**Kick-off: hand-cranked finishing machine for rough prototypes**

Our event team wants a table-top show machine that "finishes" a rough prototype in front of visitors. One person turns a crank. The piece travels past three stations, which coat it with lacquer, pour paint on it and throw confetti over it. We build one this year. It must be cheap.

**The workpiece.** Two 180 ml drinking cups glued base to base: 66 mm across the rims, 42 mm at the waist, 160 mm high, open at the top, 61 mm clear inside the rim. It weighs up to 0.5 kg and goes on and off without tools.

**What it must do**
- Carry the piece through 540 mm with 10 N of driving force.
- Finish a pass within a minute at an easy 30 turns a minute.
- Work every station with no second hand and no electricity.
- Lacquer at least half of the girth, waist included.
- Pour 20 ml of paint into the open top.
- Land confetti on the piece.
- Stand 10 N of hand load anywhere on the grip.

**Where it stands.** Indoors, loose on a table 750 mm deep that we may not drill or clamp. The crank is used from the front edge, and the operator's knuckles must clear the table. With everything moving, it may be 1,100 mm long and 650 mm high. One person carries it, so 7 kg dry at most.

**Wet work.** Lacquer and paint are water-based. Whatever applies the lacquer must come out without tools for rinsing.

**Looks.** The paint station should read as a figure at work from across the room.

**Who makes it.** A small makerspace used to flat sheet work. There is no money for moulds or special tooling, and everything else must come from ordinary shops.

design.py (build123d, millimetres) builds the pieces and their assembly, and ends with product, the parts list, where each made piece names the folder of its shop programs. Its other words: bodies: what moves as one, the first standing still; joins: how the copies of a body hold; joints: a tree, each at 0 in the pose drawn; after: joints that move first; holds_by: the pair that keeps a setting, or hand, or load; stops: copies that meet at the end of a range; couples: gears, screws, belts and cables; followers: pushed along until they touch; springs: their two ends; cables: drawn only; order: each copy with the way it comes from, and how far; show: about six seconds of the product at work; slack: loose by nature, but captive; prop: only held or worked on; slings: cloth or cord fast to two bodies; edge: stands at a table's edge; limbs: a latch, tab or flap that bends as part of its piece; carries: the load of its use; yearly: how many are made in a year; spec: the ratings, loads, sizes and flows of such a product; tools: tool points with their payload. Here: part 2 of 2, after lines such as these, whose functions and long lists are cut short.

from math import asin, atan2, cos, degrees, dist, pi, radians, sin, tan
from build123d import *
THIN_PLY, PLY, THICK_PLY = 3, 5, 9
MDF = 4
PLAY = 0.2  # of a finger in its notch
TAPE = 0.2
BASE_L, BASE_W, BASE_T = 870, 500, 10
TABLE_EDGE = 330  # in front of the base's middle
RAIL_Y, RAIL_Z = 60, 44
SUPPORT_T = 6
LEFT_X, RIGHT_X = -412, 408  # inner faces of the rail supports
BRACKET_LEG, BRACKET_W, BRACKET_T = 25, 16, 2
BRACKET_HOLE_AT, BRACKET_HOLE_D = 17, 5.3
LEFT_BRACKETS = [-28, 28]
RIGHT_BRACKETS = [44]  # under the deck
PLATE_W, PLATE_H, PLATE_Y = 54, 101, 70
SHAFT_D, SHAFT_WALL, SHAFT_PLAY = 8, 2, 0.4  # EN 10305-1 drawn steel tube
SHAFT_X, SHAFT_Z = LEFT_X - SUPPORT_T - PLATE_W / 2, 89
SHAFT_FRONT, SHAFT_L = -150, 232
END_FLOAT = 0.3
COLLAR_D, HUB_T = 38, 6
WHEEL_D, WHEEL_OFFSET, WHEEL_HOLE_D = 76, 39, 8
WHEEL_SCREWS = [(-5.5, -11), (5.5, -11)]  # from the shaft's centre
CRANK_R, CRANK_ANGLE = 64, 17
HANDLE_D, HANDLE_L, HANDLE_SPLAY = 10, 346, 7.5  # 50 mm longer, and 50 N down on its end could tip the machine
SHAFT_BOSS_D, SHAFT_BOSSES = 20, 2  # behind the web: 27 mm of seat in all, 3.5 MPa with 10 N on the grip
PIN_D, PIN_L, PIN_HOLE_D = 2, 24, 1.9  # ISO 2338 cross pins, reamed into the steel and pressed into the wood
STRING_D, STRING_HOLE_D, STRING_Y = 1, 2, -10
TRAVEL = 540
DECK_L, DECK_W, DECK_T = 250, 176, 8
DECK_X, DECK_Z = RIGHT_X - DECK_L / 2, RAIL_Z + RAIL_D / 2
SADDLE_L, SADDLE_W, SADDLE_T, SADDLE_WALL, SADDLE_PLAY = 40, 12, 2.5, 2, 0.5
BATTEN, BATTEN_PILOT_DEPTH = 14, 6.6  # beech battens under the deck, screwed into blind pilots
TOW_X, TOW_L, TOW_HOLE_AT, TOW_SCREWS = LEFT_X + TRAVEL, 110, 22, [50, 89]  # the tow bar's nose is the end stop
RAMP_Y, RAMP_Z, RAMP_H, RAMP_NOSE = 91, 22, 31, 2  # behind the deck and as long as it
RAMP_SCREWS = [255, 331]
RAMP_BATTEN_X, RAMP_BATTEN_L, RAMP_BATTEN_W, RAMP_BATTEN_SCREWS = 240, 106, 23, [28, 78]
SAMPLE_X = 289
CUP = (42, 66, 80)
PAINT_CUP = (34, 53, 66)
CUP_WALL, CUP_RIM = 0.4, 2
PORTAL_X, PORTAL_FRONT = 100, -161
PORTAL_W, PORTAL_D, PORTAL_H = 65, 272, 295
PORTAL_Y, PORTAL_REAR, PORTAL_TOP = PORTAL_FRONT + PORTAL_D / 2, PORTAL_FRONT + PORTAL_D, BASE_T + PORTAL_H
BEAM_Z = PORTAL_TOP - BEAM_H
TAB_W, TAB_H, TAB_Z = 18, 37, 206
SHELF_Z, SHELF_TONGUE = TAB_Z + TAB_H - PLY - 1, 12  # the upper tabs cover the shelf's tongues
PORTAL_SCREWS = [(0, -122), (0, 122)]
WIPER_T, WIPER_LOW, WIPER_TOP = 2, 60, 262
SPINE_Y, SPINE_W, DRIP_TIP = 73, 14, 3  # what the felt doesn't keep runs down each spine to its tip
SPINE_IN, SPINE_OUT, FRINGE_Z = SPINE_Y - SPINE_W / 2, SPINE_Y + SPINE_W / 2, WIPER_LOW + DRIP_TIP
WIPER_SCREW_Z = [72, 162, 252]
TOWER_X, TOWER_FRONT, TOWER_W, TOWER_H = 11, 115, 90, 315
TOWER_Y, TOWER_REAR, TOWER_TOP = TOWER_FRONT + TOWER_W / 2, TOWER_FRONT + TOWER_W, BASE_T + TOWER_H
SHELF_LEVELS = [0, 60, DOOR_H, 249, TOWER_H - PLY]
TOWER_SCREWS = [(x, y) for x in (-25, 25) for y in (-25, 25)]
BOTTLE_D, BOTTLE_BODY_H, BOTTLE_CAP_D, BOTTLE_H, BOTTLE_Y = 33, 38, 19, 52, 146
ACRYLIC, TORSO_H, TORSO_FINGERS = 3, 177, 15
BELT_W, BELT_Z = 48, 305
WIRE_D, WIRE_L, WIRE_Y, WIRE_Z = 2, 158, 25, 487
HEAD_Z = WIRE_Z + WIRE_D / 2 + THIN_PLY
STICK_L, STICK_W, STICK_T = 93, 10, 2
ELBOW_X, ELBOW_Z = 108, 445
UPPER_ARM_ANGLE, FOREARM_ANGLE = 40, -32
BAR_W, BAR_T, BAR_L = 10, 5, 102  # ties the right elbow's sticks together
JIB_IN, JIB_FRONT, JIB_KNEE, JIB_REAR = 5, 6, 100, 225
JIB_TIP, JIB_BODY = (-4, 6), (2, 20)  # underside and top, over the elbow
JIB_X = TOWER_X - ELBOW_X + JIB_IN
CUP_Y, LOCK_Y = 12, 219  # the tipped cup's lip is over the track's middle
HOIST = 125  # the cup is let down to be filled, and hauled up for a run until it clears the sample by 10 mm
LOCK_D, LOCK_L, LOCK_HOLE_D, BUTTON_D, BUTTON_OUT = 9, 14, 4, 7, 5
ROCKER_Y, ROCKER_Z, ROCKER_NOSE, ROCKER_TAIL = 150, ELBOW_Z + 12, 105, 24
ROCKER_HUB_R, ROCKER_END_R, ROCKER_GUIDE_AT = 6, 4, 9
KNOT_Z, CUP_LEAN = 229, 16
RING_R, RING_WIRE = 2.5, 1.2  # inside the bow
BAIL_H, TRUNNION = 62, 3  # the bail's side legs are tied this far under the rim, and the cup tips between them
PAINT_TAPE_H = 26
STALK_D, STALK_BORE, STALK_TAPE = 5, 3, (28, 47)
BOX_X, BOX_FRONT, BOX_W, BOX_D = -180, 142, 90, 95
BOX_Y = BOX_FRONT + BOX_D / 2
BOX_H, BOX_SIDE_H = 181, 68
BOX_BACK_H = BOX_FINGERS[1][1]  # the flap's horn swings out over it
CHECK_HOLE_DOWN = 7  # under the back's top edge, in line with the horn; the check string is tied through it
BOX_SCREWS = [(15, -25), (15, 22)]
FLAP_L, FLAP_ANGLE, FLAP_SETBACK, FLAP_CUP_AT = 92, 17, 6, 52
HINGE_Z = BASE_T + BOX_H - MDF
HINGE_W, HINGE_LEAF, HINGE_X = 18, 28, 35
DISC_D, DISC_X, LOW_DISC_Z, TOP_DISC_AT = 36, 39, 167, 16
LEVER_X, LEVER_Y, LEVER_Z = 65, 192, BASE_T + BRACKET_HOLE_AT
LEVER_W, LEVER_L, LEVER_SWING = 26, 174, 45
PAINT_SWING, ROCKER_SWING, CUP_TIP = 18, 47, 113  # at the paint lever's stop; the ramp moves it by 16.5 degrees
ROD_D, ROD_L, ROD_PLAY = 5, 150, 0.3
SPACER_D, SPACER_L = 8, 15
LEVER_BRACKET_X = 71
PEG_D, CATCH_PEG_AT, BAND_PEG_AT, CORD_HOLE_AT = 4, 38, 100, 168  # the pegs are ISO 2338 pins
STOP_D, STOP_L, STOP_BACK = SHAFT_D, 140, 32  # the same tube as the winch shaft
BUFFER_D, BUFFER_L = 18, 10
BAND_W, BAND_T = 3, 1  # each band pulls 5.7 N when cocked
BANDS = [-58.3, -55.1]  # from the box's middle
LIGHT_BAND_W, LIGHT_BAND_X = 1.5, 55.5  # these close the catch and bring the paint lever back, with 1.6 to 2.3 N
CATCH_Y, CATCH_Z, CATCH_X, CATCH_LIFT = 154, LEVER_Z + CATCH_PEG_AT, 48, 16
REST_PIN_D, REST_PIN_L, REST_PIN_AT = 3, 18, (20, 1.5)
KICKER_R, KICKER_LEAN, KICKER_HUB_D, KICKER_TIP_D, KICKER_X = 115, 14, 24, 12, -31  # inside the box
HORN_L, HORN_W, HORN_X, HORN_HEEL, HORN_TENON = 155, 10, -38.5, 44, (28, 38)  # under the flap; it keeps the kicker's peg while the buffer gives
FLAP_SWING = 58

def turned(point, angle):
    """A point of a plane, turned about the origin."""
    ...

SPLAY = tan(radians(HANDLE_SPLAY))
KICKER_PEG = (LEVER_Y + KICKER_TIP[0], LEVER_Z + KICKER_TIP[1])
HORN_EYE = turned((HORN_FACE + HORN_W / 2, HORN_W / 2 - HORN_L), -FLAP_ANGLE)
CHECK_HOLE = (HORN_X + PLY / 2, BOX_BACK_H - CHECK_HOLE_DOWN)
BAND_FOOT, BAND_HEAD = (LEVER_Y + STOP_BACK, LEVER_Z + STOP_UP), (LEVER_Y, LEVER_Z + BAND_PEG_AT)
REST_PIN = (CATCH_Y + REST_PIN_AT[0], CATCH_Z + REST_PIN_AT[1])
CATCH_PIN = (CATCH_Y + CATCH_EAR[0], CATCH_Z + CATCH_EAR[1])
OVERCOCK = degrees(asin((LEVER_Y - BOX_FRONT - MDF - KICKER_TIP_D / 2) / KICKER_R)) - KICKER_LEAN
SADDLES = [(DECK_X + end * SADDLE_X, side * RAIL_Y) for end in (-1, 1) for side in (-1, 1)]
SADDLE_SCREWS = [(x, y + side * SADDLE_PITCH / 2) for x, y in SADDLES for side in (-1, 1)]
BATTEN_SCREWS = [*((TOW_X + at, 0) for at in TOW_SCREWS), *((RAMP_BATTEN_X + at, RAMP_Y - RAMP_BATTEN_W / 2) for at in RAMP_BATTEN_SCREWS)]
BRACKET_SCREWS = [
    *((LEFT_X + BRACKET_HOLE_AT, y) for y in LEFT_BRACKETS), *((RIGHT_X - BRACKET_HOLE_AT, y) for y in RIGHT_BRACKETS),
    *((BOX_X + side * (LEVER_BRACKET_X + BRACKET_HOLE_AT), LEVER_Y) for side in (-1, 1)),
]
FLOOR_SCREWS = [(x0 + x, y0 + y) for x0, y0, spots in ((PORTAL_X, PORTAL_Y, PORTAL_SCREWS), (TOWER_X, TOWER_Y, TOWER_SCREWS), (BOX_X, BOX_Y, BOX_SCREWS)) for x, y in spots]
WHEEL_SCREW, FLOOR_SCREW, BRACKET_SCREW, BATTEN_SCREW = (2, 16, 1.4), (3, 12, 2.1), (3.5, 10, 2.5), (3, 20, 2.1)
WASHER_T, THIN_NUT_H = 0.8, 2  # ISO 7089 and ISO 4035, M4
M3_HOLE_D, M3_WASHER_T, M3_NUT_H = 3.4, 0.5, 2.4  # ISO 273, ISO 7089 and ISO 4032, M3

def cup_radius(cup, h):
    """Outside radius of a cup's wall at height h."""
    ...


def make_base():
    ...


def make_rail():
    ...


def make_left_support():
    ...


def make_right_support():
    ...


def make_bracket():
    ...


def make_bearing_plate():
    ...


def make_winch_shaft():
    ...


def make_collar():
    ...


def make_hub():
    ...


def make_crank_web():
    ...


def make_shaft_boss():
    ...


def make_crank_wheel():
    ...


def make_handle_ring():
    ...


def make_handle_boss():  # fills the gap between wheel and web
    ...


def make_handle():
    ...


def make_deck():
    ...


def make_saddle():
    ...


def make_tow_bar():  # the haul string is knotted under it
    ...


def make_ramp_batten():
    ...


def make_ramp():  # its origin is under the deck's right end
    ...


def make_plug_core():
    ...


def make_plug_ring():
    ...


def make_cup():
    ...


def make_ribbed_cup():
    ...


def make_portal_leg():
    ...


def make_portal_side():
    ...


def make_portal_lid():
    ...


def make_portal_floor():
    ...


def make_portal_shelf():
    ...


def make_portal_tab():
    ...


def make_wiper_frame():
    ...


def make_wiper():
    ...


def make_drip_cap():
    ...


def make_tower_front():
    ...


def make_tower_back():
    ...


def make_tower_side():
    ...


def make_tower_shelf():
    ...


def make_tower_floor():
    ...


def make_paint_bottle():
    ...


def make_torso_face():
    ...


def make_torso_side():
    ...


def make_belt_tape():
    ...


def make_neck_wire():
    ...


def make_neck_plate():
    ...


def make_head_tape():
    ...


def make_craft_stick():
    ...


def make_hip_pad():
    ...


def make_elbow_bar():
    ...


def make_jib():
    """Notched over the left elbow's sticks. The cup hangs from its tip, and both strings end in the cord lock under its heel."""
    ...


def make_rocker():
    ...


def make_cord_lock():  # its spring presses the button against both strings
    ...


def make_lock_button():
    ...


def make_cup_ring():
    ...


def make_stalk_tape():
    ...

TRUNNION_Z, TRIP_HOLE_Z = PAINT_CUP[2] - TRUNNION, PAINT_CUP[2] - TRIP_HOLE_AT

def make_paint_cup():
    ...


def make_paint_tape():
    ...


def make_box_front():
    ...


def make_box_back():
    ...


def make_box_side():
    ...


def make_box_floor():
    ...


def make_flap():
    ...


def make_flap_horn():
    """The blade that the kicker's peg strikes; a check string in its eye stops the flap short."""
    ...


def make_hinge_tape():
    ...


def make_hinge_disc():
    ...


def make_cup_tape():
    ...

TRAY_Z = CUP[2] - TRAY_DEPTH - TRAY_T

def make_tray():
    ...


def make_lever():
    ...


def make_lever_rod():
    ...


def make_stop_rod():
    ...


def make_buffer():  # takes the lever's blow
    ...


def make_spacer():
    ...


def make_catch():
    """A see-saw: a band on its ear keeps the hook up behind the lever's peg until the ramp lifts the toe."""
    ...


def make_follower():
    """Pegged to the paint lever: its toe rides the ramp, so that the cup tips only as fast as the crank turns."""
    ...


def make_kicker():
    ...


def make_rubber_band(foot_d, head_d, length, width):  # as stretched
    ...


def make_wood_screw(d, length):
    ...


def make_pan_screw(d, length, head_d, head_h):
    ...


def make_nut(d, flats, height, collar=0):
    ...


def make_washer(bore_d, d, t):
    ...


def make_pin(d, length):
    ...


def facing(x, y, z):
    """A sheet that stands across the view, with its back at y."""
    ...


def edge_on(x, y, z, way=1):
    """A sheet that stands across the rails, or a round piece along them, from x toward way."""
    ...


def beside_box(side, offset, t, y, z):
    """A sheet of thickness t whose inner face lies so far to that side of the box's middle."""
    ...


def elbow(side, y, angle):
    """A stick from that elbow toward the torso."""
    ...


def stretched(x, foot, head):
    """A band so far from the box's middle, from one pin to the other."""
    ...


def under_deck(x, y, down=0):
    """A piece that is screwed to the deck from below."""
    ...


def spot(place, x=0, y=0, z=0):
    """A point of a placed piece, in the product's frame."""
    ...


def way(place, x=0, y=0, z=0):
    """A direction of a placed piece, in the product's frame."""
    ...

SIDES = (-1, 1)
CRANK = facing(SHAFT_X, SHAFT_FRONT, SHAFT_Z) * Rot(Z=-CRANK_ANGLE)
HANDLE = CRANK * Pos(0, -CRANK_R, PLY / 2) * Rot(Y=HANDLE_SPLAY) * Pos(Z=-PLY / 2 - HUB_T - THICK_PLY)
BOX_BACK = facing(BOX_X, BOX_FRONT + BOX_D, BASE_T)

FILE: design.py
FLAP = Pos(BOX_X, BOX_FRONT, HINGE_Z) * Rot(X=FLAP_ANGLE)
CONFETTI_CUP = FLAP * Pos(0, FLAP_CUP_AT, MDF + CUP_RIM - CUP[2])
ELBOW_BAR = Pos(TOWER_X + ELBOW_X, TOWER_Y, ELBOW_Z) * Rot(Y=UPPER_ARM_ANGLE) * Pos(-BAR_W / 2, 0, (STICK_W + BAR_T) / 2)
JIB = edge_on(JIB_X - PLY / 2, 0, ELBOW_Z)
ROCKER_X = JIB_X - PLY / 2 - M3_WASHER_T - M3_NUT_H - PLAY - THIN_PLY
ROCKER = edge_on(ROCKER_X, ROCKER_Y, ROCKER_Z)
LOCK = Location((JIB_X, LOCK_Y, ELBOW_Z + JIB_BODY[0] - LOCK_D / 2), (-90, 0, 0))
KNOT = [JIB_X, CUP_Y, KNOT_Z]
RING = Pos(*KNOT) * Pos(Z=RING_R)
BAIL = Pos(*KNOT) * Rot(Y=-CUP_LEAN) * Pos(Z=-BAIL_H)
HUNG_CUP = BAIL * Pos(Z=-TRUNNION_Z)
HIP = turned((STICK_L - STICK_W, 0), FOREARM_ANGLE)
LEVER_IN = LEVER_X - THICK_PLY / 2
TOW_BAR = under_deck(TOW_X, 0)
RAMP = Plane((RIGHT_X, RAMP_Y, RAMP_Z), x_dir=(-1, 0, 0), z_dir=(0, 1, 0)).location
ROD = (LEVER_Y, LEVER_Z)
FRAME_X = WIPER_T / 2 + ACRYLIC
SUPPORT_BRACKETS = [*(Pos(LEFT_X, y, BASE_T) for y in LEFT_BRACKETS), *(Pos(RIGHT_X, y, BASE_T) * Rot(Z=180) for y in RIGHT_BRACKETS)]
LEVER_BRACKETS = [Location((BOX_X + side * LEVER_BRACKET_X, LEVER_Y, BASE_T), (0, 0, 90 - 90 * side)) for side in SIDES]
FLOOR_TOPS = [BASE_T + t for t, spots in ((PLY, PORTAL_SCREWS), (PLY, TOWER_SCREWS), (MDF, BOX_SCREWS)) for _ in spots]

if __name__ == "__main__":
    rail, bracket, plate, collar, shaft_boss, saddle, cup = make_rail(), make_bracket(), make_bearing_plate(), make_collar(), make_shaft_boss(), make_saddle(), make_cup()
    leg, portal_side, tab, wiper, wiper_frame, drip_cap = make_portal_leg(), make_portal_side(), make_portal_tab(), make_wiper(), make_wiper_frame(), make_drip_cap()
    tower_side, shelf, torso_face, torso_side, wire, stick, pad = make_tower_side(), make_tower_shelf(), make_torso_face(), make_torso_side(), make_neck_wire(), make_craft_stick(), make_hip_pad()
    box_side, lever, spacer, hinge_tape, cup_tape, disc = make_box_side(), make_lever(), make_spacer(), make_hinge_tape(), make_cup_tape(), make_hinge_disc()
    band = make_rubber_band(STOP_D, PEG_D, dist(BAND_FOOT, BAND_HEAD), BAND_W)
    catch_band = make_rubber_band(SPACER_D, REST_PIN_D, dist(ROD, CATCH_PIN), LIGHT_BAND_W)
    return_band = make_rubber_band(REST_PIN_D, PEG_D, dist(REST_PIN, BAND_HEAD), LIGHT_BAND_W)
    wheel_screw, floor_screw, bracket_screw, batten_screw = (make_wood_screw(*screw[:2]) for screw in (WHEEL_SCREW, FLOOR_SCREW, BRACKET_SCREW, BATTEN_SCREW))
    support_screw, support_nut = make_pan_screw(4, 12, 8, 3.1), make_nut(4, 7, 3.2)
    catch_screw, catch_nut, jam_nut = make_pan_screw(4, 20, 8, 3.1), make_nut(4, 7, 3.2, 1.8), make_nut(4, 7, THIN_NUT_H)
    wiper_screw, rocker_screw, small_nut = make_pan_screw(3, 12, 5.6, 2.4), make_pan_screw(3, 16, 5.6, 2.4), make_nut(3, 5.5, M3_NUT_H)
    washer, lever_washer, small_washer = make_washer(4.3, 9, WASHER_T), make_washer(5.3, 10, 1), make_washer(3.2, 7, M3_WASHER_T)
    cross_pin, long_peg, short_peg, rest_pin = make_pin(PIN_D, PIN_L), make_pin(PEG_D, 24), make_pin(PEG_D, 20), make_pin(REST_PIN_D, REST_PIN_L)

    assembly = Compound(children=[
        Pos() * make_base(),  # Base-1
        edge_on(LEFT_X - SUPPORT_T, 0, BASE_T) * make_left_support(),  # Left support-1
        edge_on(RIGHT_X, 0, BASE_T) * make_right_support(),  # Right support-1
        *[edge_on(LEFT_X - SUPPORT_T, side * RAIL_Y, RAIL_Z) * rail for side in SIDES],  # Rail
        *[place * bracket for place in SUPPORT_BRACKETS + LEVER_BRACKETS],  # Bracket
        *[Pos(x, y, BASE_T + BRACKET_T) * bracket_screw for x, y in BRACKET_SCREWS],  # Bracket screw
        *[place * edge_on(BRACKET_T, 0, BRACKET_HOLE_AT) * support_screw for place in SUPPORT_BRACKETS],  # Support screw
        *[place * edge_on(-SUPPORT_T, 0, BRACKET_HOLE_AT, -1) * washer for place in SUPPORT_BRACKETS],  # Support washer
        *[place * edge_on(-SUPPORT_T - WASHER_T, 0, BRACKET_HOLE_AT, -1) * support_nut for place in SUPPORT_BRACKETS],  # Support nut
        *[Pos(x, y, z) * floor_screw for (x, y), z in zip(FLOOR_SCREWS, FLOOR_TOPS)],  # Floor screw

        *[facing(SHAFT_X, y, BASE_T) * plate for y in (-PLATE_Y, PLATE_Y + MDF)],  # Bearing plate
        CRANK * Pos(Z=-SHAFT_L) * make_winch_shaft(),  # Winch shaft-1
        *[facing(SHAFT_X, y, SHAFT_Z) * collar for y in (-PLATE_Y - MDF - END_FLOAT, PLATE_Y + 2 * MDF + END_FLOAT)],  # Collar
        CRANK * Pos(Z=-HUB_T) * make_hub(),  # Hub-1
        CRANK * Pos(Z=-HUB_T - THICK_PLY) * make_crank_web(),  # Crank web-1
        *[CRANK * Pos(Z=-THICK_PLY - (k + 2) * HUB_T) * shaft_boss for k in range(SHAFT_BOSSES)],  # Shaft boss
        CRANK * Pos(-PIN_L / 2, 0, -HUB_T - THICK_PLY / 2) * Rot(Y=90) * cross_pin,  # Cross pin-1
        CRANK * Pos(Y=-WHEEL_OFFSET) * make_crank_wheel(),  # Crank wheel-1
        *[CRANK * Pos(x, y, PLY) * wheel_screw for x, y in WHEEL_SCREWS],  # Wheel screw
        CRANK * Pos((PLY + THIN_PLY) / 2 * SPLAY, -CRANK_R, PLY) * make_handle_ring(),  # Handle ring-1
        CRANK * Pos(-(PLY + HUB_T) / 2 * SPLAY, -CRANK_R, -HUB_T) * make_handle_boss(),  # Handle boss-1
        HANDLE * make_handle(),  # Handle-1

        Pos(DECK_X, 0, DECK_Z) * make_deck(),  # Deck-1
        *[under_deck(x, y) * saddle for x, y in SADDLES],  # Saddle
        *[under_deck(x, y, SADDLE_T) * bracket_screw for x, y in SADDLE_SCREWS],  # Saddle screw
        TOW_BAR * make_tow_bar(),  # Tow bar-1
        under_deck(RAMP_BATTEN_X, RAMP_Y - RAMP_BATTEN_W / 2) * make_ramp_batten(),  # Ramp batten-1
        *[under_deck(x, y, BATTEN) * batten_screw for x, y in BATTEN_SCREWS],  # Batten screw
        RAMP * make_ramp(),  # Ramp-1
        *[Location((x, RAMP_Y + THICK_PLY, DECK_Z - BATTEN / 2), (-90, 0, 0)) * batten_screw for x in RAMP_SCREWS],  # Ramp screw
        Pos(SAMPLE_X, 0, DECK_Z + DECK_T) * make_plug_core(),  # Plug core-1
        Pos(SAMPLE_X, 0, DECK_Z + DECK_T + PLY) * floor_screw,  # Plug screw-1
        Pos(SAMPLE_X, 0, DECK_Z + DECK_T) * make_plug_ring(),  # Plug ring-1
        Pos(SAMPLE_X, 0, DECK_Z + DECK_T + CUP[2]) * Rot(X=180) * cup,  # Sample foot-1
        Pos(SAMPLE_X, 0, DECK_Z + DECK_T + CUP[2]) * make_ribbed_cup(),  # Sample bowl-1

        Pos(PORTAL_X, PORTAL_Y, BASE_T) * make_portal_floor(),  # Portal floor-1
        *[facing(PORTAL_X, y, BASE_T) * leg for y in (PORTAL_FRONT + PLY, PORTAL_REAR)],  # Portal leg
        *[edge_on(x, PORTAL_Y, BEAM_Z) * portal_side for x in (PORTAL_X - PORTAL_W / 2, PORTAL_X + PORTAL_W / 2 - PLY)],  # Portal side
        Pos(PORTAL_X, PORTAL_Y, SHELF_Z) * make_portal_shelf(),  # Portal shelf-1
        Pos(PORTAL_X, PORTAL_Y, PORTAL_TOP - PLY) * make_portal_lid(),  # Portal lid-1
        *[facing(PORTAL_X, y, z) * tab for y in (PORTAL_FRONT, PORTAL_REAR + PLY) for z in (TAB_Z, BASE_T)],  # Portal tab
        *[edge_on(PORTAL_X + side * WIPER_T / 2, 0, 0, side) * wiper_frame for side in SIDES],  # Wiper frame
        *[edge_on(PORTAL_X - side * WIPER_T / 2, 0, 0, side) * wiper for side in SIDES],  # Wiper
        *[edge_on(PORTAL_X - FRAME_X, side * SPINE_Y, z, -1) * wiper_screw for side in SIDES for z in WIPER_SCREW_Z],  # Wiper screw
        *[edge_on(PORTAL_X + FRAME_X, side * SPINE_Y, z) * small_nut for side in SIDES for z in WIPER_SCREW_Z],  # Wiper nut
        *[Pos(PORTAL_X, side * SPINE_Y, BASE_T) * drip_cap for side in SIDES],  # Drip cap

        Pos(TOWER_X, TOWER_Y, BASE_T) * make_tower_floor(),  # Tower floor-1
        *[Pos(TOWER_X, TOWER_Y, BASE_T + level) * shelf for level in SHELF_LEVELS[1:]],  # Tower shelf
        facing(TOWER_X, TOWER_FRONT + PLY, BASE_T) * make_tower_front(),  # Tower front-1
        facing(TOWER_X, TOWER_REAR, BASE_T) * make_tower_back(),  # Tower back-1
        *[edge_on(x, TOWER_Y, BASE_T) * tower_side for x in (TOWER_X - TOWER_W / 2, TOWER_X + TOWER_W / 2 - PLY)],  # Tower side
        Pos(TOWER_X, BOTTLE_Y, BASE_T + SHELF_LEVELS[1] + PLY) * make_paint_bottle(),  # Paint bottle-1
        *[facing(TOWER_X, y, TOWER_TOP) * torso_face for y in (TOWER_FRONT + ACRYLIC, TOWER_REAR)],  # Torso face
        *[edge_on(x, TOWER_Y, TOWER_TOP) * torso_side for x in (TOWER_X - TOWER_W / 2, TOWER_X + TOWER_W / 2 - ACRYLIC)],  # Torso side
        Pos(TOWER_X, TOWER_Y, BELT_Z) * make_belt_tape(),  # Belt tape-1
        *[edge_on(TOWER_X - WIRE_L / 2, TOWER_Y + side * WIRE_Y, WIRE_Z) * wire for side in SIDES],  # Neck wire
        Pos(TOWER_X, TOWER_Y, HEAD_Z - THIN_PLY) * make_neck_plate(),  # Neck plate-1
        Pos(TOWER_X, TOWER_Y, HEAD_Z) * cup,  # Cup-1
        Pos(TOWER_X, TOWER_Y, HEAD_Z) * make_head_tape(),  # Head tape-1
        *[elbow(side, TOWER_Y + face * (TOWER_W + STICK_T) / 2, UPPER_ARM_ANGLE) * stick for side in SIDES for face in SIDES],  # Craft stick
        *[elbow(side, TOWER_Y + face * (TOWER_W + 3 * STICK_T) / 2, FOREARM_ANGLE) * stick for side in SIDES for face in SIDES],  # Craft stick
        *[facing(TOWER_X + side * (ELBOW_X - HIP[0]), y, ELBOW_Z + HIP[1]) * pad for side in SIDES for y in (TOWER_FRONT, TOWER_REAR + STICK_T)],  # Hip pad
        ELBOW_BAR * make_elbow_bar(),  # Elbow bar-1
        JIB * make_jib(),  # Jib-1
        ROCKER * make_rocker(),  # Rocker-1
        edge_on(ROCKER_X - PLAY, ROCKER_Y, ROCKER_Z, -1) * rocker_screw,  # Rocker screw-1
        *[edge_on(JIB_X + side * PLY / 2, ROCKER_Y, ROCKER_Z, side) * small_washer for side in SIDES],  # Rocker washer
        *[edge_on(JIB_X + side * (PLY / 2 + M3_WASHER_T), ROCKER_Y, ROCKER_Z, side) * small_nut for side in SIDES],  # Rocker nut
        LOCK * make_cord_lock(),  # Cord lock-1
        LOCK * make_lock_button(),  # Lock button-1
        RING * make_cup_ring(),  # Cup ring-1
        BAIL * make_stalk_tape(),  # Stalk tape-1
        HUNG_CUP * make_paint_cup(),  # Paint cup-1
        HUNG_CUP * make_paint_tape(),  # Paint tape-1

        Pos(BOX_X, BOX_Y, BASE_T) * make_box_floor(),  # Box floor-1
        facing(BOX_X, BOX_FRONT + MDF, BASE_T) * make_box_front(),  # Box front-1
        BOX_BACK * make_box_back(),  # Box back-1
        *[beside_box(side, BOX_W / 2 - MDF, MDF, BOX_Y, BASE_T) * box_side for side in SIDES],  # Box side
        FLAP * make_flap(),  # Flap-1
        FLAP * edge_on(HORN_X, 0, 0) * make_flap_horn(),  # Flap horn-1
        *[edge_on(BOX_X + side * HINGE_X, BOX_FRONT, HINGE_Z) * hinge_tape for side in SIDES],  # Hinge tape
        *[facing(BOX_X + side * DISC_X, BOX_FRONT - TAPE, LOW_DISC_Z) * disc for side in SIDES],  # Hinge disc
        *[FLAP * Pos(side * DISC_X, TOP_DISC_AT, MDF + TAPE) * disc for side in SIDES],  # Hinge disc
        CONFETTI_CUP * cup,  # Cup-2
        CONFETTI_CUP * Pos(Z=TRAY_Z) * make_tray(),  # Tray-1
        *[FLAP * Location((0, FLAP_CUP_AT, MDF), (0, 0, 90 - 90 * side)) * cup_tape for side in SIDES],  # Cup tape
        edge_on(BOX_X - ROD_L / 2, LEVER_Y, LEVER_Z) * make_lever_rod(),  # Lever rod-1
        *[beside_box(side, LEVER_IN, THICK_PLY, LEVER_Y, LEVER_Z) * lever for side in SIDES],  # Lever
        *[beside_box(side, BOX_W / 2 + PLAY, SPACER_L, LEVER_Y, LEVER_Z) * spacer for side in SIDES],  # Spacer
        *[beside_box(side, LEVER_BRACKET_X - 1, 1, LEVER_Y, LEVER_Z) * lever_washer for side in SIDES],  # Lever washer
        *[edge_on(BOX_X + side * (LEVER_X + 5), LEVER_Y, LEVER_Z + at, -side) * long_peg for at in (CATCH_PEG_AT, BAND_PEG_AT) for side in SIDES],  # Long peg
        edge_on(BOX_X - STOP_L / 2, *BAND_FOOT) * make_stop_rod(),  # Stop rod-1
        beside_box(-1, STOP_L / 2 - BUFFER_L, BUFFER_L, *BAND_FOOT) * make_buffer(),  # Buffer-1
        *[stretched(x, BAND_FOOT, BAND_HEAD) * band for x in BANDS],  # Rubber band
        beside_box(-1, CATCH_X, PLY, CATCH_Y, CATCH_Z) * make_catch(),  # Catch-1
        *[beside_box(-1, x, WASHER_T, CATCH_Y, CATCH_Z) * washer for x in (BOX_W / 2, BOX_W / 2 - MDF - WASHER_T)],  # Catch washer
        edge_on(BOX_X - BOX_W / 2 - WASHER_T, CATCH_Y, CATCH_Z, -1) * jam_nut,  # Jam nut-1
        edge_on(BOX_X - CATCH_X - PLY - PLAY, CATCH_Y, CATCH_Z, -1) * catch_screw,  # Catch screw-1
        edge_on(BOX_X - BOX_W / 2 + MDF + WASHER_T, CATCH_Y, CATCH_Z) * catch_nut,  # Catch nut-1
        edge_on(BOX_X - CATCH_X, *CATCH_PIN, -1) * rest_pin,  # Catch pin-1
        stretched(-LIGHT_BAND_X, ROD, CATCH_PIN) * catch_band,  # Catch band-1
        *[edge_on(BOX_X + side * (BOX_W / 2 - MDF), *REST_PIN, side) * rest_pin for side in SIDES],  # Rest pin
        beside_box(1, CATCH_X, PLY, *ROD) * make_follower(),  # Follower-1
        stretched(LIGHT_BAND_X, REST_PIN, BAND_HEAD) * return_band,  # Return band-1
        edge_on(BOX_X + KICKER_X, LEVER_Y, LEVER_Z) * make_kicker(),  # Kicker-1
        edge_on(BOX_X + KICKER_X + THICK_PLY, *KICKER_PEG, -1) * short_peg,  # Short peg-1
        Pos(BOX_X - LEVER_X, LEVER_Y + PIN_L / 2, LEVER_Z) * Rot(X=90) * cross_pin,  # Cross pin-2
        Pos(BOX_X + KICKER_X + THICK_PLY / 2, LEVER_Y, LEVER_Z - KICKER_HUB_D / 2) * cross_pin,  # Cross pin-3
    ])


# ---------------------------------------------------------------- product

def made(name, material, finish=None):
    return {name: {"folder": name.lower().replace(" ", "_"), "material": material, "finish": finish or material}}


def copies(name, *numbers):
    return [f"{name}-{n}" for n in numbers]


def glued(*pairs):
    """Each pair is a copy and the copies that it is glued to."""
    return [[a, b, "glue"] for a, *others in pairs for b in others]


def put(names, source, travel):
    return {"put": [names] if isinstance(names, str) else names, "from": list(source), "travel": travel}


def wound(name, how="wound"):
    return {"put": [name], "in_place": how}


def about_x(name, on, y, z, turn, x=BOX_X, **more):
    return {"name": name, "type": "hinge", "on": on, "moves": name, "at": [x, y, z], "axis": [turn, 0, 0], **more}


UP, DOWN, LEFT, RIGHT, FRONT, BACK = (0, 0, 1), (0, 0, -1), (-1, 0, 0), (1, 0, 0), (0, -1, 0), (0, 1, 0)
TUBE, STEEL, WIRE = "aluminium 6061-T6", "steel C45", "stainless steel 304"
WHITE_CUP = {"material": "PS", "finish": "#ece7e2 plastic"}
LIGHT_BAND = {"bought": "rubber band 45 x 1.5 x 1", "material": "rubber NR", "finish": "#b98f5a rubber", "grams": 0.13}
CORD_LOCK = {"bought": "spring cord lock 9 x 19", "material": "acetal (POM)", "finish": "#ece7e2 plastic"}
GREY_TAPE = {"material": "fabric", "finish": "#77767a plastic", "flexible": True}
TAKE_UP = pi * (SHAFT_D + STRING_D) / 360  # mm of string a degree
WOUND_R, SPARE_TURNS = (SHAFT_D + STRING_D) / 2, 3
PAINT_AT, CONFETTI_AT = SAMPLE_X - JIB_X, SAMPLE_X - BOX_X  # the sled's travel with the sample at each station, where the ramp works it


def string(*through):
    return {"d": STRING_D, "finish": "white plastic", "through": list(through)}


def on(body, place, point, direction):
    """A point of a string, and its direction there, given in a placed piece's own frame."""
    return [body, spot(place, *point), way(place, *direction)]


def round_shaft(quarter):
    """The haul string on the winch shaft, so many quarter turns before it leaves at the underside."""
    place = Pos(SHAFT_X, STRING_Y + 1.1 * STRING_D * (SPARE_TURNS - quarter / 4), SHAFT_Z) * Rot(Y=90 * quarter)
    return on("crank" if quarter else "frame", place, (0, 0, -WOUND_R), (1, 0, 0 if quarter else -0.3))


def on_jib(y, z, direction, aside=0):
    """A string in the jib's plane, z over the elbow."""
    return ["frame", [JIB_X + aside, y, ELBOW_Z + z], list(direction)]


def to_lock(aside):
    """A string's tail: back along the jib, down through its heel and through the cord lock."""
    return [on_jib(LOCK_Y - 4, JIB_BODY[1] + STRING_D, BACK, aside), *(on_jib(LOCK_Y, z, DOWN, aside) for z in (JIB_BODY[1] - 2, JIB_BODY[0] - LOCK_D - 3))]


def through_rocker(at, side):
    """A string that passes a hole of the rocker toward that side."""
    return [on("rocker", ROCKER, (at, 0, (1 + face * side) * THIN_PLY / 2), (0, 0, side)) for face in SIDES]


def on_cup(h, turn, direction):
    """A string that lies on the paint cup at height h; turn 0 is its back, and the direction is round, out and up."""
    r = (PAINT_CUP[1] / 2 if h > PAINT_CUP[2] - CUP_RIM else cup_radius(PAINT_CUP, h) + TAPE) + 0.7 * STRING_D
    return on("paint cup", HUNG_CUP * Rot(Z=turn), (0, r, h), direction)


def bail_leg(turn):
    """From the girdle over the rim, and up through the taped stalk to the ring."""
    stalk = [on(body, BAIL * Rot(Z=turn), (0, 0.6 * STRING_D, z), UP) for body, z in (("bail", STALK_TAPE[0]), ("bail", STALK_TAPE[1]), ("hoist", BAIL_H - RING_WIRE))]
    return string(on_cup(TRUNNION_Z, turn, (0, 1, 1)), on_cup(PAINT_CUP[2], turn, (0, -0.8, 1)), *stalk)


HEAD_TOP = Pos(TOWER_X, TOWER_Y, HEAD_Z + CUP[2])
# One turn of the crank takes in 28 mm, so a run is 19 turns.
HAUL_STRING = string(*(round_shaft(q) for q in range(4 * SPARE_TURNS, -1, -1)), on("sled", TOW_BAR, (TOW_HOLE_AT - 5, 0, -STRING_D), RIGHT),
                     *(on("sled", TOW_BAR, (TOW_HOLE_AT, 0, z), UP) for z in (STRING_D, BATTEN + 2 * STRING_D)))
HANGING_STRING = string(
    on("hoist", RING, (0, 0, RING_R + RING_WIRE), UP), on_jib(CUP_Y, JIB_TIP[0], UP), on_jib(CUP_Y, JIB_TIP[1] - 1, UP), on_jib(CUP_Y + 5, JIB_TIP[1] + 2 * STRING_D, BACK),
    on_jib(JIB_KNEE, JIB_BODY[1] + STRING_D, BACK, STRING_D / 2), *to_lock(STRING_D / 2))
# The trip cord lifts the cup's back: 20 ml run out between 65 and 84 degrees, 50 mm over the sample and within 25 mm of its axis.
TRIP_CORD = string(
    on("paint cup", HUNG_CUP, (0, cup_radius(PAINT_CUP, TRIP_HOLE_Z) - 2, TRIP_HOLE_Z), BACK), on("paint cup", HUNG_CUP, (0, PAINT_CUP[1] / 2 + STRING_D, TRIP_HOLE_Z + 5), (0.15, 0, 1)),
    on("rocker", ROCKER, (-ROCKER_NOSE, -8, THIN_PLY + 1.5), BACK), *through_rocker(-ROCKER_NOSE, -1),
    *(on("rocker", ROCKER, (at, 0, -STRING_D), RIGHT) for at in (4 - ROCKER_NOSE, -4 - ROCKER_GUIDE_AT)), *through_rocker(-ROCKER_GUIDE_AT, 1),
    on_jib(ROCKER_Y, JIB_BODY[1] + STRING_D, (0.5, 1, 0.3), -PLY / 2 - STRING_D), *to_lock(-STRING_D / 2))

PULL_CORD = string(
    ["paint lever", [BOX_X + LEVER_X + THICK_PLY / 2 + STRING_D, LEVER_Y, LEVER_Z + CORD_HOLE_AT], [0.05, 0, 1]],
    on("rocker", ROCKER, (ROCKER_TAIL, 0, -STRING_D), BACK))
BAIL_LEGS = [bail_leg(turn) for turn in (-90, 0, 90)]  # the rear leg goes slack as the cup tips
GIRDLE = string(  # tied under the rim, with its ends down the front of the tape
    on_cup(PAINT_CUP[2] - PAINT_TAPE_H + 2, 195, UP), *(on_cup(TRUNNION_Z, turn, LEFT) for turn in range(205, 521, 45)), on_cup(PAINT_CUP[2] - PAINT_TAPE_H + 2, 170, DOWN))
BOW = string(*(on("hoist", RING * Pos(Z=RING_R), (x, -RING_WIRE, z), (dx, 0, dz)) for x, z, dx, dz in ((0, 0, -1, 1), (-10, 2, 0, -1), (0, 0, 1, 0.4), (7, -2, 0, -1), (0, 0, -1, 1))))
# The check string is 95 mm long from the horn's eye to the top of the box's back, and ends the flap's swing behind the peg's path; its slack is left out
CHECK_STRING = string(
    on("flap", FLAP, (HORN_X - STRING_D, *HORN_EYE), (0, *turned((1, 0), -FLAP_ANGLE))),
    *(on("frame", BOX_BACK, (CHECK_HOLE[0], h, z), direction) for h, z, direction in (
        (BOX_BACK_H + STRING_D, MDF / 2, (0, 0, -1)), (BOX_BACK_H - CHECK_HOLE_DOWN / 2, -2 * STRING_D, (0, -1, 0)), (CHECK_HOLE[1], STRING_D, (0, 0, 1)), (CHECK_HOLE[1], MDF + STRING_D, (0, 0, 1)))))
HEAD_LOOP = string(*(on("frame", HEAD_TOP, (x, y, z), (dx, 0, dz)) for x, y, z, dx, dz in (
    (0, 0, 1 - CUP[2], 0, 1), (6, 0, 4, 0.2, 1), (11, 0, 13, 1, 0), (34, 0, 3, 1, -0.5), (45, 0, -20, 0.2, -1), (52, 0, -42, 1, 0), (57, 0, -24, -0.1, 1), (38, 3, 5, -1, 0.4))),
    *(on("frame", HEAD_TOP, (20, y, z), (0, dy, dz)) for y, z, dy, dz in ((-14, 4, -1, 0), (-28, -2, 0, -1), (-24, -18, 0.2, -1))))

SADDLE_SCREW_COPIES = copies("Saddle screw", *range(1, len(SADDLE_SCREWS) + 1))
WIPER_FASTENERS = range(1, 2 * len(WIPER_SCREW_Z) + 1)
HOISTED = {"hoist": -HOIST}

product = {
    "name": "HackerFinish Mk. 1",
    "yearly": 1,
    "pieces": {
        **made("Base", "MDF"), **made("Left support", "plywood"), **made("Right support", "MDF"), **made("Rail", TUBE, "aluminium"),
        **made("Bearing plate", "MDF"), **made("Winch shaft", STEEL, "steel"), **made("Collar", "MDF"), **made("Hub", "MDF"), **made("Crank web", "plywood"),
        **made("Shaft boss", "plywood"), **made("Crank wheel", "plywood"), **made("Handle ring", "plywood"), **made("Handle boss", "plywood"), **made("Handle", TUBE, "aluminium"),
        **made("Deck", "MDF"), **made("Tow bar", "beech"), **made("Ramp batten", "beech"), **made("Ramp", "plywood"),
        **made("Plug core", "plywood"), **made("Plug ring", "foam", "grey foam"),
        **made("Portal floor", "plywood"), **made("Portal leg", "plywood"), **made("Portal side", "plywood"), **made("Portal shelf", "plywood"),
        **made("Portal lid", "plywood"), **made("Portal tab", "plywood"), **made("Wiper frame", "acrylic", "clear"), **made("Wiper", "felt", "white felt"),
        **made("Tower floor", "plywood"), **made("Tower shelf", "plywood"), **made("Tower front", "plywood"), **made("Tower back", "plywood"),
        **made("Tower side", "plywood"), **made("Torso face", "acrylic", "clear"), **made("Torso side", "acrylic", "clear"),
        **made("Neck wire", WIRE), **made("Neck plate", "plywood"), **made("Hip pad", "acrylic", "clear"), **made("Elbow bar", "beech"),
        **made("Jib", "plywood"), **made("Rocker", "plywood"),
        **made("Box floor", "MDF"), **made("Box front", "MDF"), **made("Box back", "MDF"), **made("Box side", "MDF"), **made("Flap", "MDF"),
        **made("Flap horn", "plywood"), **made("Hinge disc", "MDF"), **made("Tray", "card", "grey card"), **made("Lever", "plywood"),
        **made("Lever rod", STEEL, "steel"), **made("Stop rod", STEEL, "steel"), **made("Spacer", TUBE, "aluminium"),
        **made("Catch", "plywood"), **made("Follower", "plywood"), **made("Kicker", "plywood"),
        "Bracket": {"bought": "angle bracket 25 x 25 x 16 x 2", "material": "mild steel S235", "finish": "zinc steel", "grams": 11},
        "Bracket screw": {"bought": "WOOD 3.5x10"}, "Floor screw": {"bought": "WOOD 3x12"}, "Wheel screw": {"bought": "WOOD 2x16", "finish": "blackened steel"},
        "Support screw": {"bought": "ISO7045 M4x12"}, "Support washer": {"bought": "ISO7089 M4"}, "Support nut": {"bought": "ISO4032 M4"},
        "Catch screw": {"bought": "ISO7045 M4x20"}, "Jam nut": {"bought": "ISO4035 M4"}, "Catch nut": {"bought": "ISO10511 M4"}, "Catch washer": {"bought": "ISO7089 M4"},
        "Lever washer": {"bought": "ISO7089 M5"},
        "Cross pin": {"bought": "ISO2338 2x24"}, "Long peg": {"bought": "ISO2338 4x24"}, "Short peg": {"bought": "ISO2338 4x20"},
        "Rest pin": {"bought": "ISO2338 3x18"}, "Catch pin": {"bought": "ISO2338 3x18"},
        "Saddle": {"bought": "two-hole pipe saddle 11 mm", "material": "PA6", "finish": "black plastic", "grams": 2},
        "Saddle screw": {"bought": "WOOD 3.5x10"}, "Batten screw": {"bought": "WOOD 3x20"}, "Ramp screw": {"bought": "WOOD 3x20"}, "Plug screw": {"bought": "WOOD 3x12"},
        "Wiper screw": {"bought": "ISO7045 M3x12", "material": WIRE, "finish": WIRE}, "Wiper nut": {"bought": "ISO4032 M3", "material": WIRE, "finish": WIRE},
        "Rocker screw": {"bought": "ISO7045 M3x16"}, "Rocker nut": {"bought": "ISO4032 M3"}, "Rocker washer": {"bought": "ISO7089 M3"},
        "Cord lock": {**CORD_LOCK, "grams": 0.8}, "Lock button": {**CORD_LOCK, "grams": 0.4},
        "Cup ring": {"bought": "blind ring 6 mm", "material": "acetal (POM)", "finish": "#ece7e2 plastic", "grams": 0.03},
        "Catch band": LIGHT_BAND, "Return band": LIGHT_BAND,
        "Rubber band": {"bought": "rubber band 50 x 3 x 1", "material": "rubber NR", "finish": "#b98f5a rubber", "grams": 0.3},
        "Buffer": {"bought": "rubber sleeve 8 x 18 x 10", "material": "rubber NR", "finish": "#b98f5a rubber", "grams": 2},
        "Craft stick": {"bought": "craft stick 93 x 10 x 2", "material": "beech", "finish": "beech", "grams": 1.2},
        "Cup": {"bought": "drinking cup 180 ml", **WHITE_CUP, "grams": 3},
        "Sample foot": {"bought": "drinking cup 180 ml, plain", **WHITE_CUP, "grams": 3},
        "Sample bowl": {"bought": "drinking cup 180 ml, ribbed", **WHITE_CUP, "grams": 3},
        "Paint cup": {"bought": "drinking cup 80 ml", **WHITE_CUP, "grams": 2.3},  # sold whole and pierced by hand
        "Drip cap": {"bought": "bottle cap 30 x 12", "material": "PP", "finish": "#ece7e2 plastic", "grams": 2},
        "Paint bottle": {"bought": "paint bottle 30 ml", "material": "HDPE", "finish": "#1d2622 plastic", "grams": 45, "prop": True},
        "Belt tape": {"bought": "duct tape 48 mm", **GREY_TAPE, "grams": 4},
        "Head tape": {"bought": "duct tape, strip of 36 mm", **GREY_TAPE, "grams": 1.5},
        "Paint tape": {"bought": "duct tape, strip of 24 mm", **GREY_TAPE, "grams": 0.8},
        "Stalk tape": {"bought": "duct tape, strip of 22 mm", **GREY_TAPE, "grams": 0.1},
        "Cup tape": {"bought": "duct tape, patch of 20 mm", **GREY_TAPE, "grams": 0.1},
        "Hinge tape": {"bought": "duct tape, strip of 18 mm", **GREY_TAPE, "grams": 0.3},
    },
    "bodies": {
        "frame": ["Base-1"],
        "crank": ["Winch shaft-1", *copies("Collar", 1, 2), "Hub-1", "Crank web-1", *copies("Shaft boss", 1, 2), "Cross pin-1", "Crank wheel-1",
                  *copies("Wheel screw", 1, 2), "Handle ring-1", "Handle boss-1", "Handle-1"],
        "sled": ["Deck-1", *copies("Saddle", 1, 2, 3, 4), *SADDLE_SCREW_COPIES, "Tow bar-1", "Ramp batten-1", *copies("Batten screw", 1, 2, 3, 4), "Ramp-1", *copies("Ramp screw", 1, 2),
                 "Plug core-1", "Plug screw-1", "Plug ring-1", "Sample foot-1", "Sample bowl-1"],
        "paint lever": ["Lever-2", *copies("Long peg", 2, 4), "Follower-1", "Spacer-2"],
        "rocker": ["Rocker-1"],
        "hoist": ["Cup ring-1"],
        "bail": ["Stalk tape-1"],
        "paint cup": ["Paint cup-1", "Paint tape-1"],
        "confetti catch": ["Catch-1", "Catch pin-1"],
        "confetti lever": ["Lever-1", *copies("Long peg", 1, 3), "Lever rod-1", "Kicker-1", "Short peg-1", *copies("Cross pin", 2, 3)],
        "flap": ["Flap-1", "Flap horn-1", *copies("Hinge disc", 3, 4), "Cup-2", "Tray-1", *copies("Cup tape", 1, 2)],
    },
    "joins": [
        *glued(
            *((f"Rail-{n}", "Left support-1", "Right support-1") for n in (1, 2)),
            ("Left support-1", *copies("Bearing plate", 1, 2)),
            ("Winch shaft-1", *copies("Collar", 1, 2), "Hub-1", "Crank web-1", *copies("Shaft boss", 1, 2)),
            ("Crank web-1", "Hub-1", "Handle boss-1", "Shaft boss-1"), ("Shaft boss-1", "Shaft boss-2"),
            ("Crank wheel-1", "Hub-1", "Handle ring-1", "Handle boss-1"),
            ("Handle-1", "Crank wheel-1", "Handle ring-1", "Handle boss-1", "Crank web-1"),
            ("Plug core-1", "Plug ring-1"), ("Sample foot-1", "Sample bowl-1"),
            *((f"Portal leg-{n}", "Portal floor-1", "Portal shelf-1", *copies("Portal side", 1, 2), *copies("Portal tab", 2 * n - 1, 2 * n)) for n in (1, 2)),
            *((wall, "Tower floor-1", *copies("Tower shelf", 1, 2, 3, 4)) for wall in ("Tower back-1", *copies("Tower side", 1, 2))),
            ("Tower front-1", *copies("Tower shelf", 2, 3, 4)),
            *((f"Tower side-{n}", "Tower front-1", "Tower back-1", f"Torso side-{n}", "Belt tape-1") for n in (1, 2)),
            *((f"Torso side-{n}", *copies("Torso face", 1, 2), *copies("Neck wire", 1, 2), "Belt tape-1") for n in (1, 2)),
            ("Torso face-1", "Tower front-1"), ("Torso face-2", "Tower back-1"),
            ("Cup-1", "Neck plate-1", "Head tape-1"),
            *((f"Craft stick-{n}", f"Torso face-{2 - n % 2}", f"Craft stick-{n + 4}", "Jib-1" if n < 3 else "Elbow bar-1") for n in (1, 2, 3, 4)),
            *((f"Hip pad-{n}", f"Torso face-{2 - n % 2}", f"Craft stick-{n + 4}") for n in (1, 2, 3, 4)),
            ("Paint cup-1", "Paint tape-1"),
            *((f"Box side-{n}", "Box floor-1", "Box front-1", "Box back-1", "Stop rod-1", f"Rest pin-{n}") for n in (1, 2)),
            ("Box floor-1", "Box front-1", "Box back-1"),
            *((f"Hinge tape-{n}", "Box front-1", "Flap-1", *copies("Hinge disc", n, n + 2)) for n in (1, 2)),
            ("Box front-1", *copies("Hinge disc", 1, 2)),  # glued to the bare wall beside and under the tapes, the discs keep these from peeling
            ("Flap-1", "Flap horn-1", "Cup-2", *copies("Hinge disc", 3, 4)), ("Tray-1", "Cup-2"), ("Kicker-1", "Short peg-1"),
            *((tape, "Flap-1", "Cup-2") for tape in copies("Cup tape", 1, 2)), ("Catch-1", "Catch pin-1"), ("Follower-1", "Spacer-2", "Long peg-2"),
            *((f"Lever-{n}", *copies("Long peg", n, n + 2)) for n in (1, 2)), ("Stop rod-1", "Buffer-1"),
        ),
        ["Cross pin-1", "Crank web-1", "press"], ["Cross pin-2", "Lever-1", "press"], ["Cross pin-3", "Kicker-1", "press"],
        ["Paint bottle-1", "Tower shelf-1", "rests"],
        ["Sample foot-1", "Plug ring-1", "press"],  # the workpiece is pushed onto the foam, and pulled off when it is dry
        *([frame, "Portal shelf-1", "rests"] for frame in copies("Wiper frame", 1, 2)),
        *([cap, "Base-1", "rests"] for cap in copies("Drip cap", 1, 2)),
        *(["Neck plate-1", wire, "rests"] for wire in copies("Neck wire", 1, 2)),
        *(["Portal lid-1", panel, "rests"] for panel in copies("Portal side", 1, 2)),
    ],
    "joints": [
        {"name": "crank", "type": "hinge", "on": "frame", "moves": "crank", "at": [SHAFT_X, 0, SHAFT_Z], "axis": [0, 1, 0], "range": [0, TRAVEL / TAKE_UP], "holds_by": "hand", "after": HOISTED},
        {"name": "sled", "type": "slide", "on": "frame", "moves": "sled", "at": [DECK_X, 0, RAIL_Z], "axis": [-1, 0, 0], "range": [0, TRAVEL], "after": HOISTED},
        about_x("paint lever", "frame", *ROD, -1, BOX_X + LEVER_X, range=[0, PAINT_SWING]),
        about_x("rocker", "frame", ROCKER_Y, ROCKER_Z, -1, ROCKER_X, range=[0, ROCKER_SWING]),
        # Both tails are pulled through the cord lock together, so the cup rises upright
        {"name": "hoist", "type": "cord", "on": "frame", "moves": "hoist", "at": [JIB_X, CUP_Y, ELBOW_Z + JIB_TIP[0]], "axis": [0, 0, -1], "range": [-HOIST, 0], "holds_by": ["Cord lock-1", "Lock button-1"]},
        # The bail swings every way in its ring and comes to rest plumb
        {"name": "bail", "type": "hinge", "on": "hoist", "moves": "bail", "at": KNOT, "axis": [0, 1, 0], "slack": True},
        {"name": "paint cup", "type": "hinge", "on": "bail", "moves": "paint cup", "at": spot(BAIL), "axis": way(BAIL, x=1), "range": [0, CUP_TIP], "slack": True},
        # The ramp lifts the catch 15 degrees; a finger can lift it further
        about_x("confetti catch", "frame", CATCH_Y, CATCH_Z, -1, BOX_X - CATCH_X, range=[0, CATCH_LIFT]),
        about_x("confetti lever", "frame", *ROD, -1, BOX_X - LEVER_X, range=[-OVERCOCK, LEVER_SWING]),
        about_x("flap", "frame", BOX_FRONT, HINGE_Z, 1, range=[0, FLAP_SWING], flexes="Hinge tape-2"),  # both tapes flex, and the check string ends the swing
    ],
    "stops": [
        {"joint": "sled", "at": 0, "between": ["Deck-1", "Right support-1"]},
        {"joint": "sled", "at": TRAVEL, "between": ["Tow bar-1", "Left support-1"]},
        {"joint": "paint lever", "at": 0, "between": ["Follower-1", "Rest pin-2"]},
        {"joint": "paint lever", "at": PAINT_SWING, "between": ["Follower-1", "Stop rod-1"]},
        {"joint": "confetti lever", "at": -OVERCOCK, "between": ["Kicker-1", "Box front-1"]},
        {"joint": "confetti lever", "at": LEVER_SWING, "between": ["Lever-1", "Buffer-1"]},
        {"joint": "confetti catch", "at": 0, "between": ["Catch-1", "Rest pin-1"]},
    ],
    "couples": [
        {"follows": "sled", "drive": "crank", "ratio": TAKE_UP, "cable": True},  # the string only pulls: a hand draws the sled home
        {"follows": "rocker", "drive": "paint lever", "ratio": ROCKER_SWING / PAINT_SWING, "cable": True},  # the mean ratio: the rocker starts slowly
        {"follows": "paint cup", "drive": "rocker", "ratio": CUP_TIP / ROCKER_SWING, "cable": True},
    ],
    "followers": [
        *({"joint": fringe, "between": [fringe, "Sample bowl-1"], "toward": -1} for fringe in ("front fringe", "rear fringe")),
        {"joint": "paint lever", "between": ["Follower-1", "Ramp-1"], "toward": -1},
        {"joint": "confetti catch", "between": ["Catch-1", "Ramp-1"], "toward": -1},
        {"joint": "confetti lever", "between": ["Long peg-1", "Catch-1"], "toward": 1},
        {"joint": "flap", "between": ["Flap horn-1", "Short peg-1"], "toward": -1},
    ],
    # The felt fingers bend singly and along their length, round the sample's front, side and back
    "limbs": [{"name": name, "of": f"Wiper-{n}", "box": [[0, WIPER_LOW, -1], [SPINE_IN - WIPER_T, SHELF_Z, WIPER_T + 1]],
               "at": [PORTAL_X, side * (SPINE_IN - WIPER_T), FRINGE_Z], "axis": [0, 0, -side], "range": [0, 75]} for n, side, name in ((1, -1, "front fringe"), (2, 1, "rear fringe"))],
    "slings": [[tape, "frame", "flap"] for tape in copies("Hinge tape", 1, 2)],
    "springs": [
        *({"copy": f"Rubber band-{n}", "from": ["frame", [BOX_X + x, *BAND_FOOT]], "to": ["confetti lever", [BOX_X + x, *BAND_HEAD]]} for n, x in enumerate(BANDS, 1)),
        {"copy": "Catch band-1", "from": ["frame", [BOX_X - LIGHT_BAND_X, *ROD]], "to": ["confetti catch", [BOX_X - LIGHT_BAND_X, *CATCH_PIN]]},
        {"copy": "Return band-1", "from": ["frame", [BOX_X + LIGHT_BAND_X, *REST_PIN]], "to": ["paint lever", [BOX_X + LIGHT_BAND_X, *BAND_HEAD]]},
    ],
    # The machine has no supply and no wires: every line is string.
    "cables": [HAUL_STRING, HANGING_STRING, TRIP_CORD, PULL_CORD, *BAIL_LEGS, GIRDLE, BOW, CHECK_STRING, HEAD_LOOP],
    "order": [
        put("Base-1", UP, 20),
        put(["Portal floor-1", "Tower floor-1", "Box floor-1", *copies("Bracket", 1, 2, 3)], UP, 20),
        put([*copies("Floor screw", *range(1, len(FLOOR_SCREWS) + 1)), *copies("Bracket screw", 1, 2, 3), *copies("Drip cap", 1, 2)], UP, 20),
        {"group": "track", "steps": [
            put("Deck-1", UP, 10), put([*copies("Rail", 1, 2), "Tow bar-1", "Ramp batten-1"], DOWN, 20), put(copies("Saddle", 1, 2, 3, 4), DOWN, 20),
            put([*SADDLE_SCREW_COPIES, *copies("Batten screw", 1, 2, 3, 4)], DOWN, 30), put("Ramp-1", BACK, 20), put(copies("Ramp screw", 1, 2), BACK, 30),
            put("Plug core-1", UP, 10), put(["Plug screw-1", "Plug ring-1"], UP, 20), put("Left support-1", LEFT, 20), put("Right support-1", RIGHT, 40)]},
        put("@track", UP, 60),
        put(copies("Support screw", 1, 2), RIGHT, 30), put(copies("Support washer", 1, 2), LEFT, 20), put(copies("Support nut", 1, 2), LEFT, 20),
        put("Support screw-3", LEFT, 14), put("Support washer-3", RIGHT, 20), put("Support nut-3", RIGHT, 20),

        put(copies("Bearing plate", 1, 2), LEFT, 30),
        put("Winch shaft-1", FRONT, SHAFT_L + 10),
        put("Collar-1", FRONT, 90), put("Collar-2", BACK, 20),
        put("Shaft boss-2", FRONT, 35), put("Shaft boss-1", FRONT, 30), put("Crank web-1", FRONT, 25), put("Cross pin-1", way(CRANK, x=-1), 35), put("Hub-1", FRONT, 20),
        # The handle goes into the web first, and lines up the boss, the wheel and the ring
        put("Handle-1", way(HANDLE, z=1), 20), *(put(name, way(HANDLE, z=1), HANDLE_L) for name in ("Handle boss-1", "Crank wheel-1", "Handle ring-1")),
        put(copies("Wheel screw", 1, 2), FRONT, 25),

        put("Portal leg-2", UP, 20), put("Portal shelf-1", FRONT, 20), put("Portal leg-1", FRONT, 20), put("Portal side-1", LEFT, 20), put("Portal side-2", RIGHT, 20),
        put(copies("Portal tab", 1, 2), FRONT, 20), put(copies("Portal tab", 3, 4), BACK, 20),
        {"group": "wiper", "steps": [
            put("Wiper frame-1", LEFT, 10), put(copies("Wiper screw", *WIPER_FASTENERS), LEFT, 20), put(copies("Wiper", 1, 2), RIGHT, 20), put("Wiper frame-2", RIGHT, 20),
            put(copies("Wiper nut", *WIPER_FASTENERS), RIGHT, 10)]},
        put("@wiper", UP, PORTAL_TOP - WIPER_LOW + 5), put("Portal lid-1", UP, 20),

        put("Tower back-1", BACK, 20), put(copies("Tower shelf", 1, 2, 3, 4), FRONT, 20),
        put("Tower side-1", LEFT, 20), put("Tower side-2", RIGHT, 8), put("Tower front-1", FRONT, 20),
        put("Paint bottle-1", FRONT, 60),
        {"group": "torso", "steps": [
            put("Torso face-2", BACK, 10), put("Torso side-1", LEFT, 10), put("Torso side-2", RIGHT, 10), put("Torso face-1", FRONT, 10),
            put(copies("Neck wire", 1, 2), LEFT, WIRE_L),
            put([*copies("Craft stick", 1, 3), *copies("Hip pad", 1, 3)], FRONT, 10), put([*copies("Craft stick", 2, 4), *copies("Hip pad", 2, 4)], BACK, 10),
            put(copies("Craft stick", 5, 7), FRONT, 10), put(copies("Craft stick", 6, 8), BACK, 10), put("Elbow bar-1", UP, 70)]},
        put("@torso", UP, 20), wound("Belt tape-1"),
        {"group": "jib", "steps": [
            put("Rocker screw-1", LEFT, 10), *(put(name, RIGHT, 20) for name in ("Rocker-1", "Rocker nut-1", "Rocker washer-1", "Jib-1", "Rocker washer-2", "Rocker nut-2")),
            put(["Cord lock-1", "Lock button-1"], DOWN, 15)]},
        put("@jib", UP, 40),
        put("Neck plate-1", UP, 30), put("Cup-1", UP, 30), wound("Head tape-1"),

        {"group": "side 1", "steps": [
            put("Box side-1", LEFT, 10), put(["Rest pin-1", "Catch washer-1"], LEFT, 20), put("Jam nut-1", LEFT, 20), put("Catch-1", LEFT, 20),
            put(["Catch screw-1", "Catch pin-1"], LEFT, 30), put("Catch washer-2", RIGHT, 15), put("Catch nut-1", RIGHT, 15)]},
        {"group": "kicker", "steps": [put("Kicker-1", RIGHT, 10), put("Lever rod-1", LEFT, ROD_L), put("Cross pin-3", DOWN, 30), put("Short peg-1", RIGHT, 25)]},
        put("Box front-1", FRONT, 20), put("@side 1", LEFT, 20), {"put": ["@kicker"], "path": [[40, 0, 0], [0, 0, BOX_H]]},
        put("Box side-2", RIGHT, 50), put("Rest pin-2", RIGHT, 20), put("Box back-1", BACK, 20), put("Stop rod-1", LEFT, STOP_L + 10),
        put(["Spacer-1", "Buffer-1"], LEFT, 35), put("Spacer-2", RIGHT, 35), put("Follower-1", RIGHT, 35),
        wound("Catch band-1", "threaded"),  # a closed loop: it goes over the spacer while the rod's end is free
        *(step for n, out in ((1, LEFT), (2, RIGHT)) for step in (
            put(f"Lever-{n}", out, 25), put([*copies("Long peg", n, n + 2), f"Lever washer-{n}"], out, 30),
            put(f"Bracket-{n + 3}", out, 20), put(f"Bracket screw-{n + 3}", UP, 30))),
        put("Cross pin-2", FRONT, 30), *(wound(band, "threaded") for band in (*copies("Rubber band", 1, 2), "Return band-1")),
        {"group": "flap", "steps": [put("Flap-1", UP, 10), put("Flap horn-1", way(FLAP, z=-1), 20)]},
        put("@flap", UP, HORN_L + 10), put(copies("Hinge tape", 1, 2), (0, -1, 0.5), 20),
        put(copies("Hinge disc", 1, 2), FRONT, 20), put([*copies("Hinge disc", 3, 4), "Cup-2"], way(FLAP, z=1), 90), put(["Tray-1", *copies("Cup tape", 1, 2)], way(FLAP, z=1), 20),

        {"group": "paint cup", "steps": [put("Paint cup-1", UP, 10), wound("Paint tape-1")]},
        put("Cup ring-1", FRONT, 20), wound("Stalk tape-1"), put("@paint cup", FRONT, 200),
        put("Sample foot-1", UP, 20), put("Sample bowl-1", UP, 20),
    ],
    "show": [
        {"move": {**HOISTED, "bail": CUP_LEAN}, "seconds": 1},
        {"move": {"crank": (PAINT_AT - 80) / TAKE_UP}, "seconds": 2, "steady": True},
        {"move": {"crank": (PAINT_AT + 25) / TAKE_UP}, "seconds": 1.6, "steady": True},
        {"move": {"crank": (CONFETTI_AT - 15) / TAKE_UP}, "seconds": 0.7, "steady": True},
        {"move": {"crank": (CONFETTI_AT + 15) / TAKE_UP}, "seconds": 0.6, "steady": True},
        {"move": {"crank": TRAVEL / TAKE_UP}, "seconds": 0.8},
    ],
    "edge": [0, -1, TABLE_EDGE],  # the handle's grip turns past the table's edge
    "carries": [{"on": ["Deck-1"], "newtons": 5}],
    "tools": [{"on": "Deck-1", "at": [DECK_X, 0, DECK_Z + DECK_T], "payload_kg": 0.5}],
    "spec": {
        "grams": 5300,  # an estimate of the dry mass
        "size": [930, None, 580],
        "work": [{"drive": "crank", "by": "hand", "out": "sled", "travel": TRAVEL, "newtons": 10}],
        "loads": [{"joint": "crank", "newtons": 10}, {"on": "Handle-1", "newtons": 10, "way": [0, 0, -1]}],
    },
}
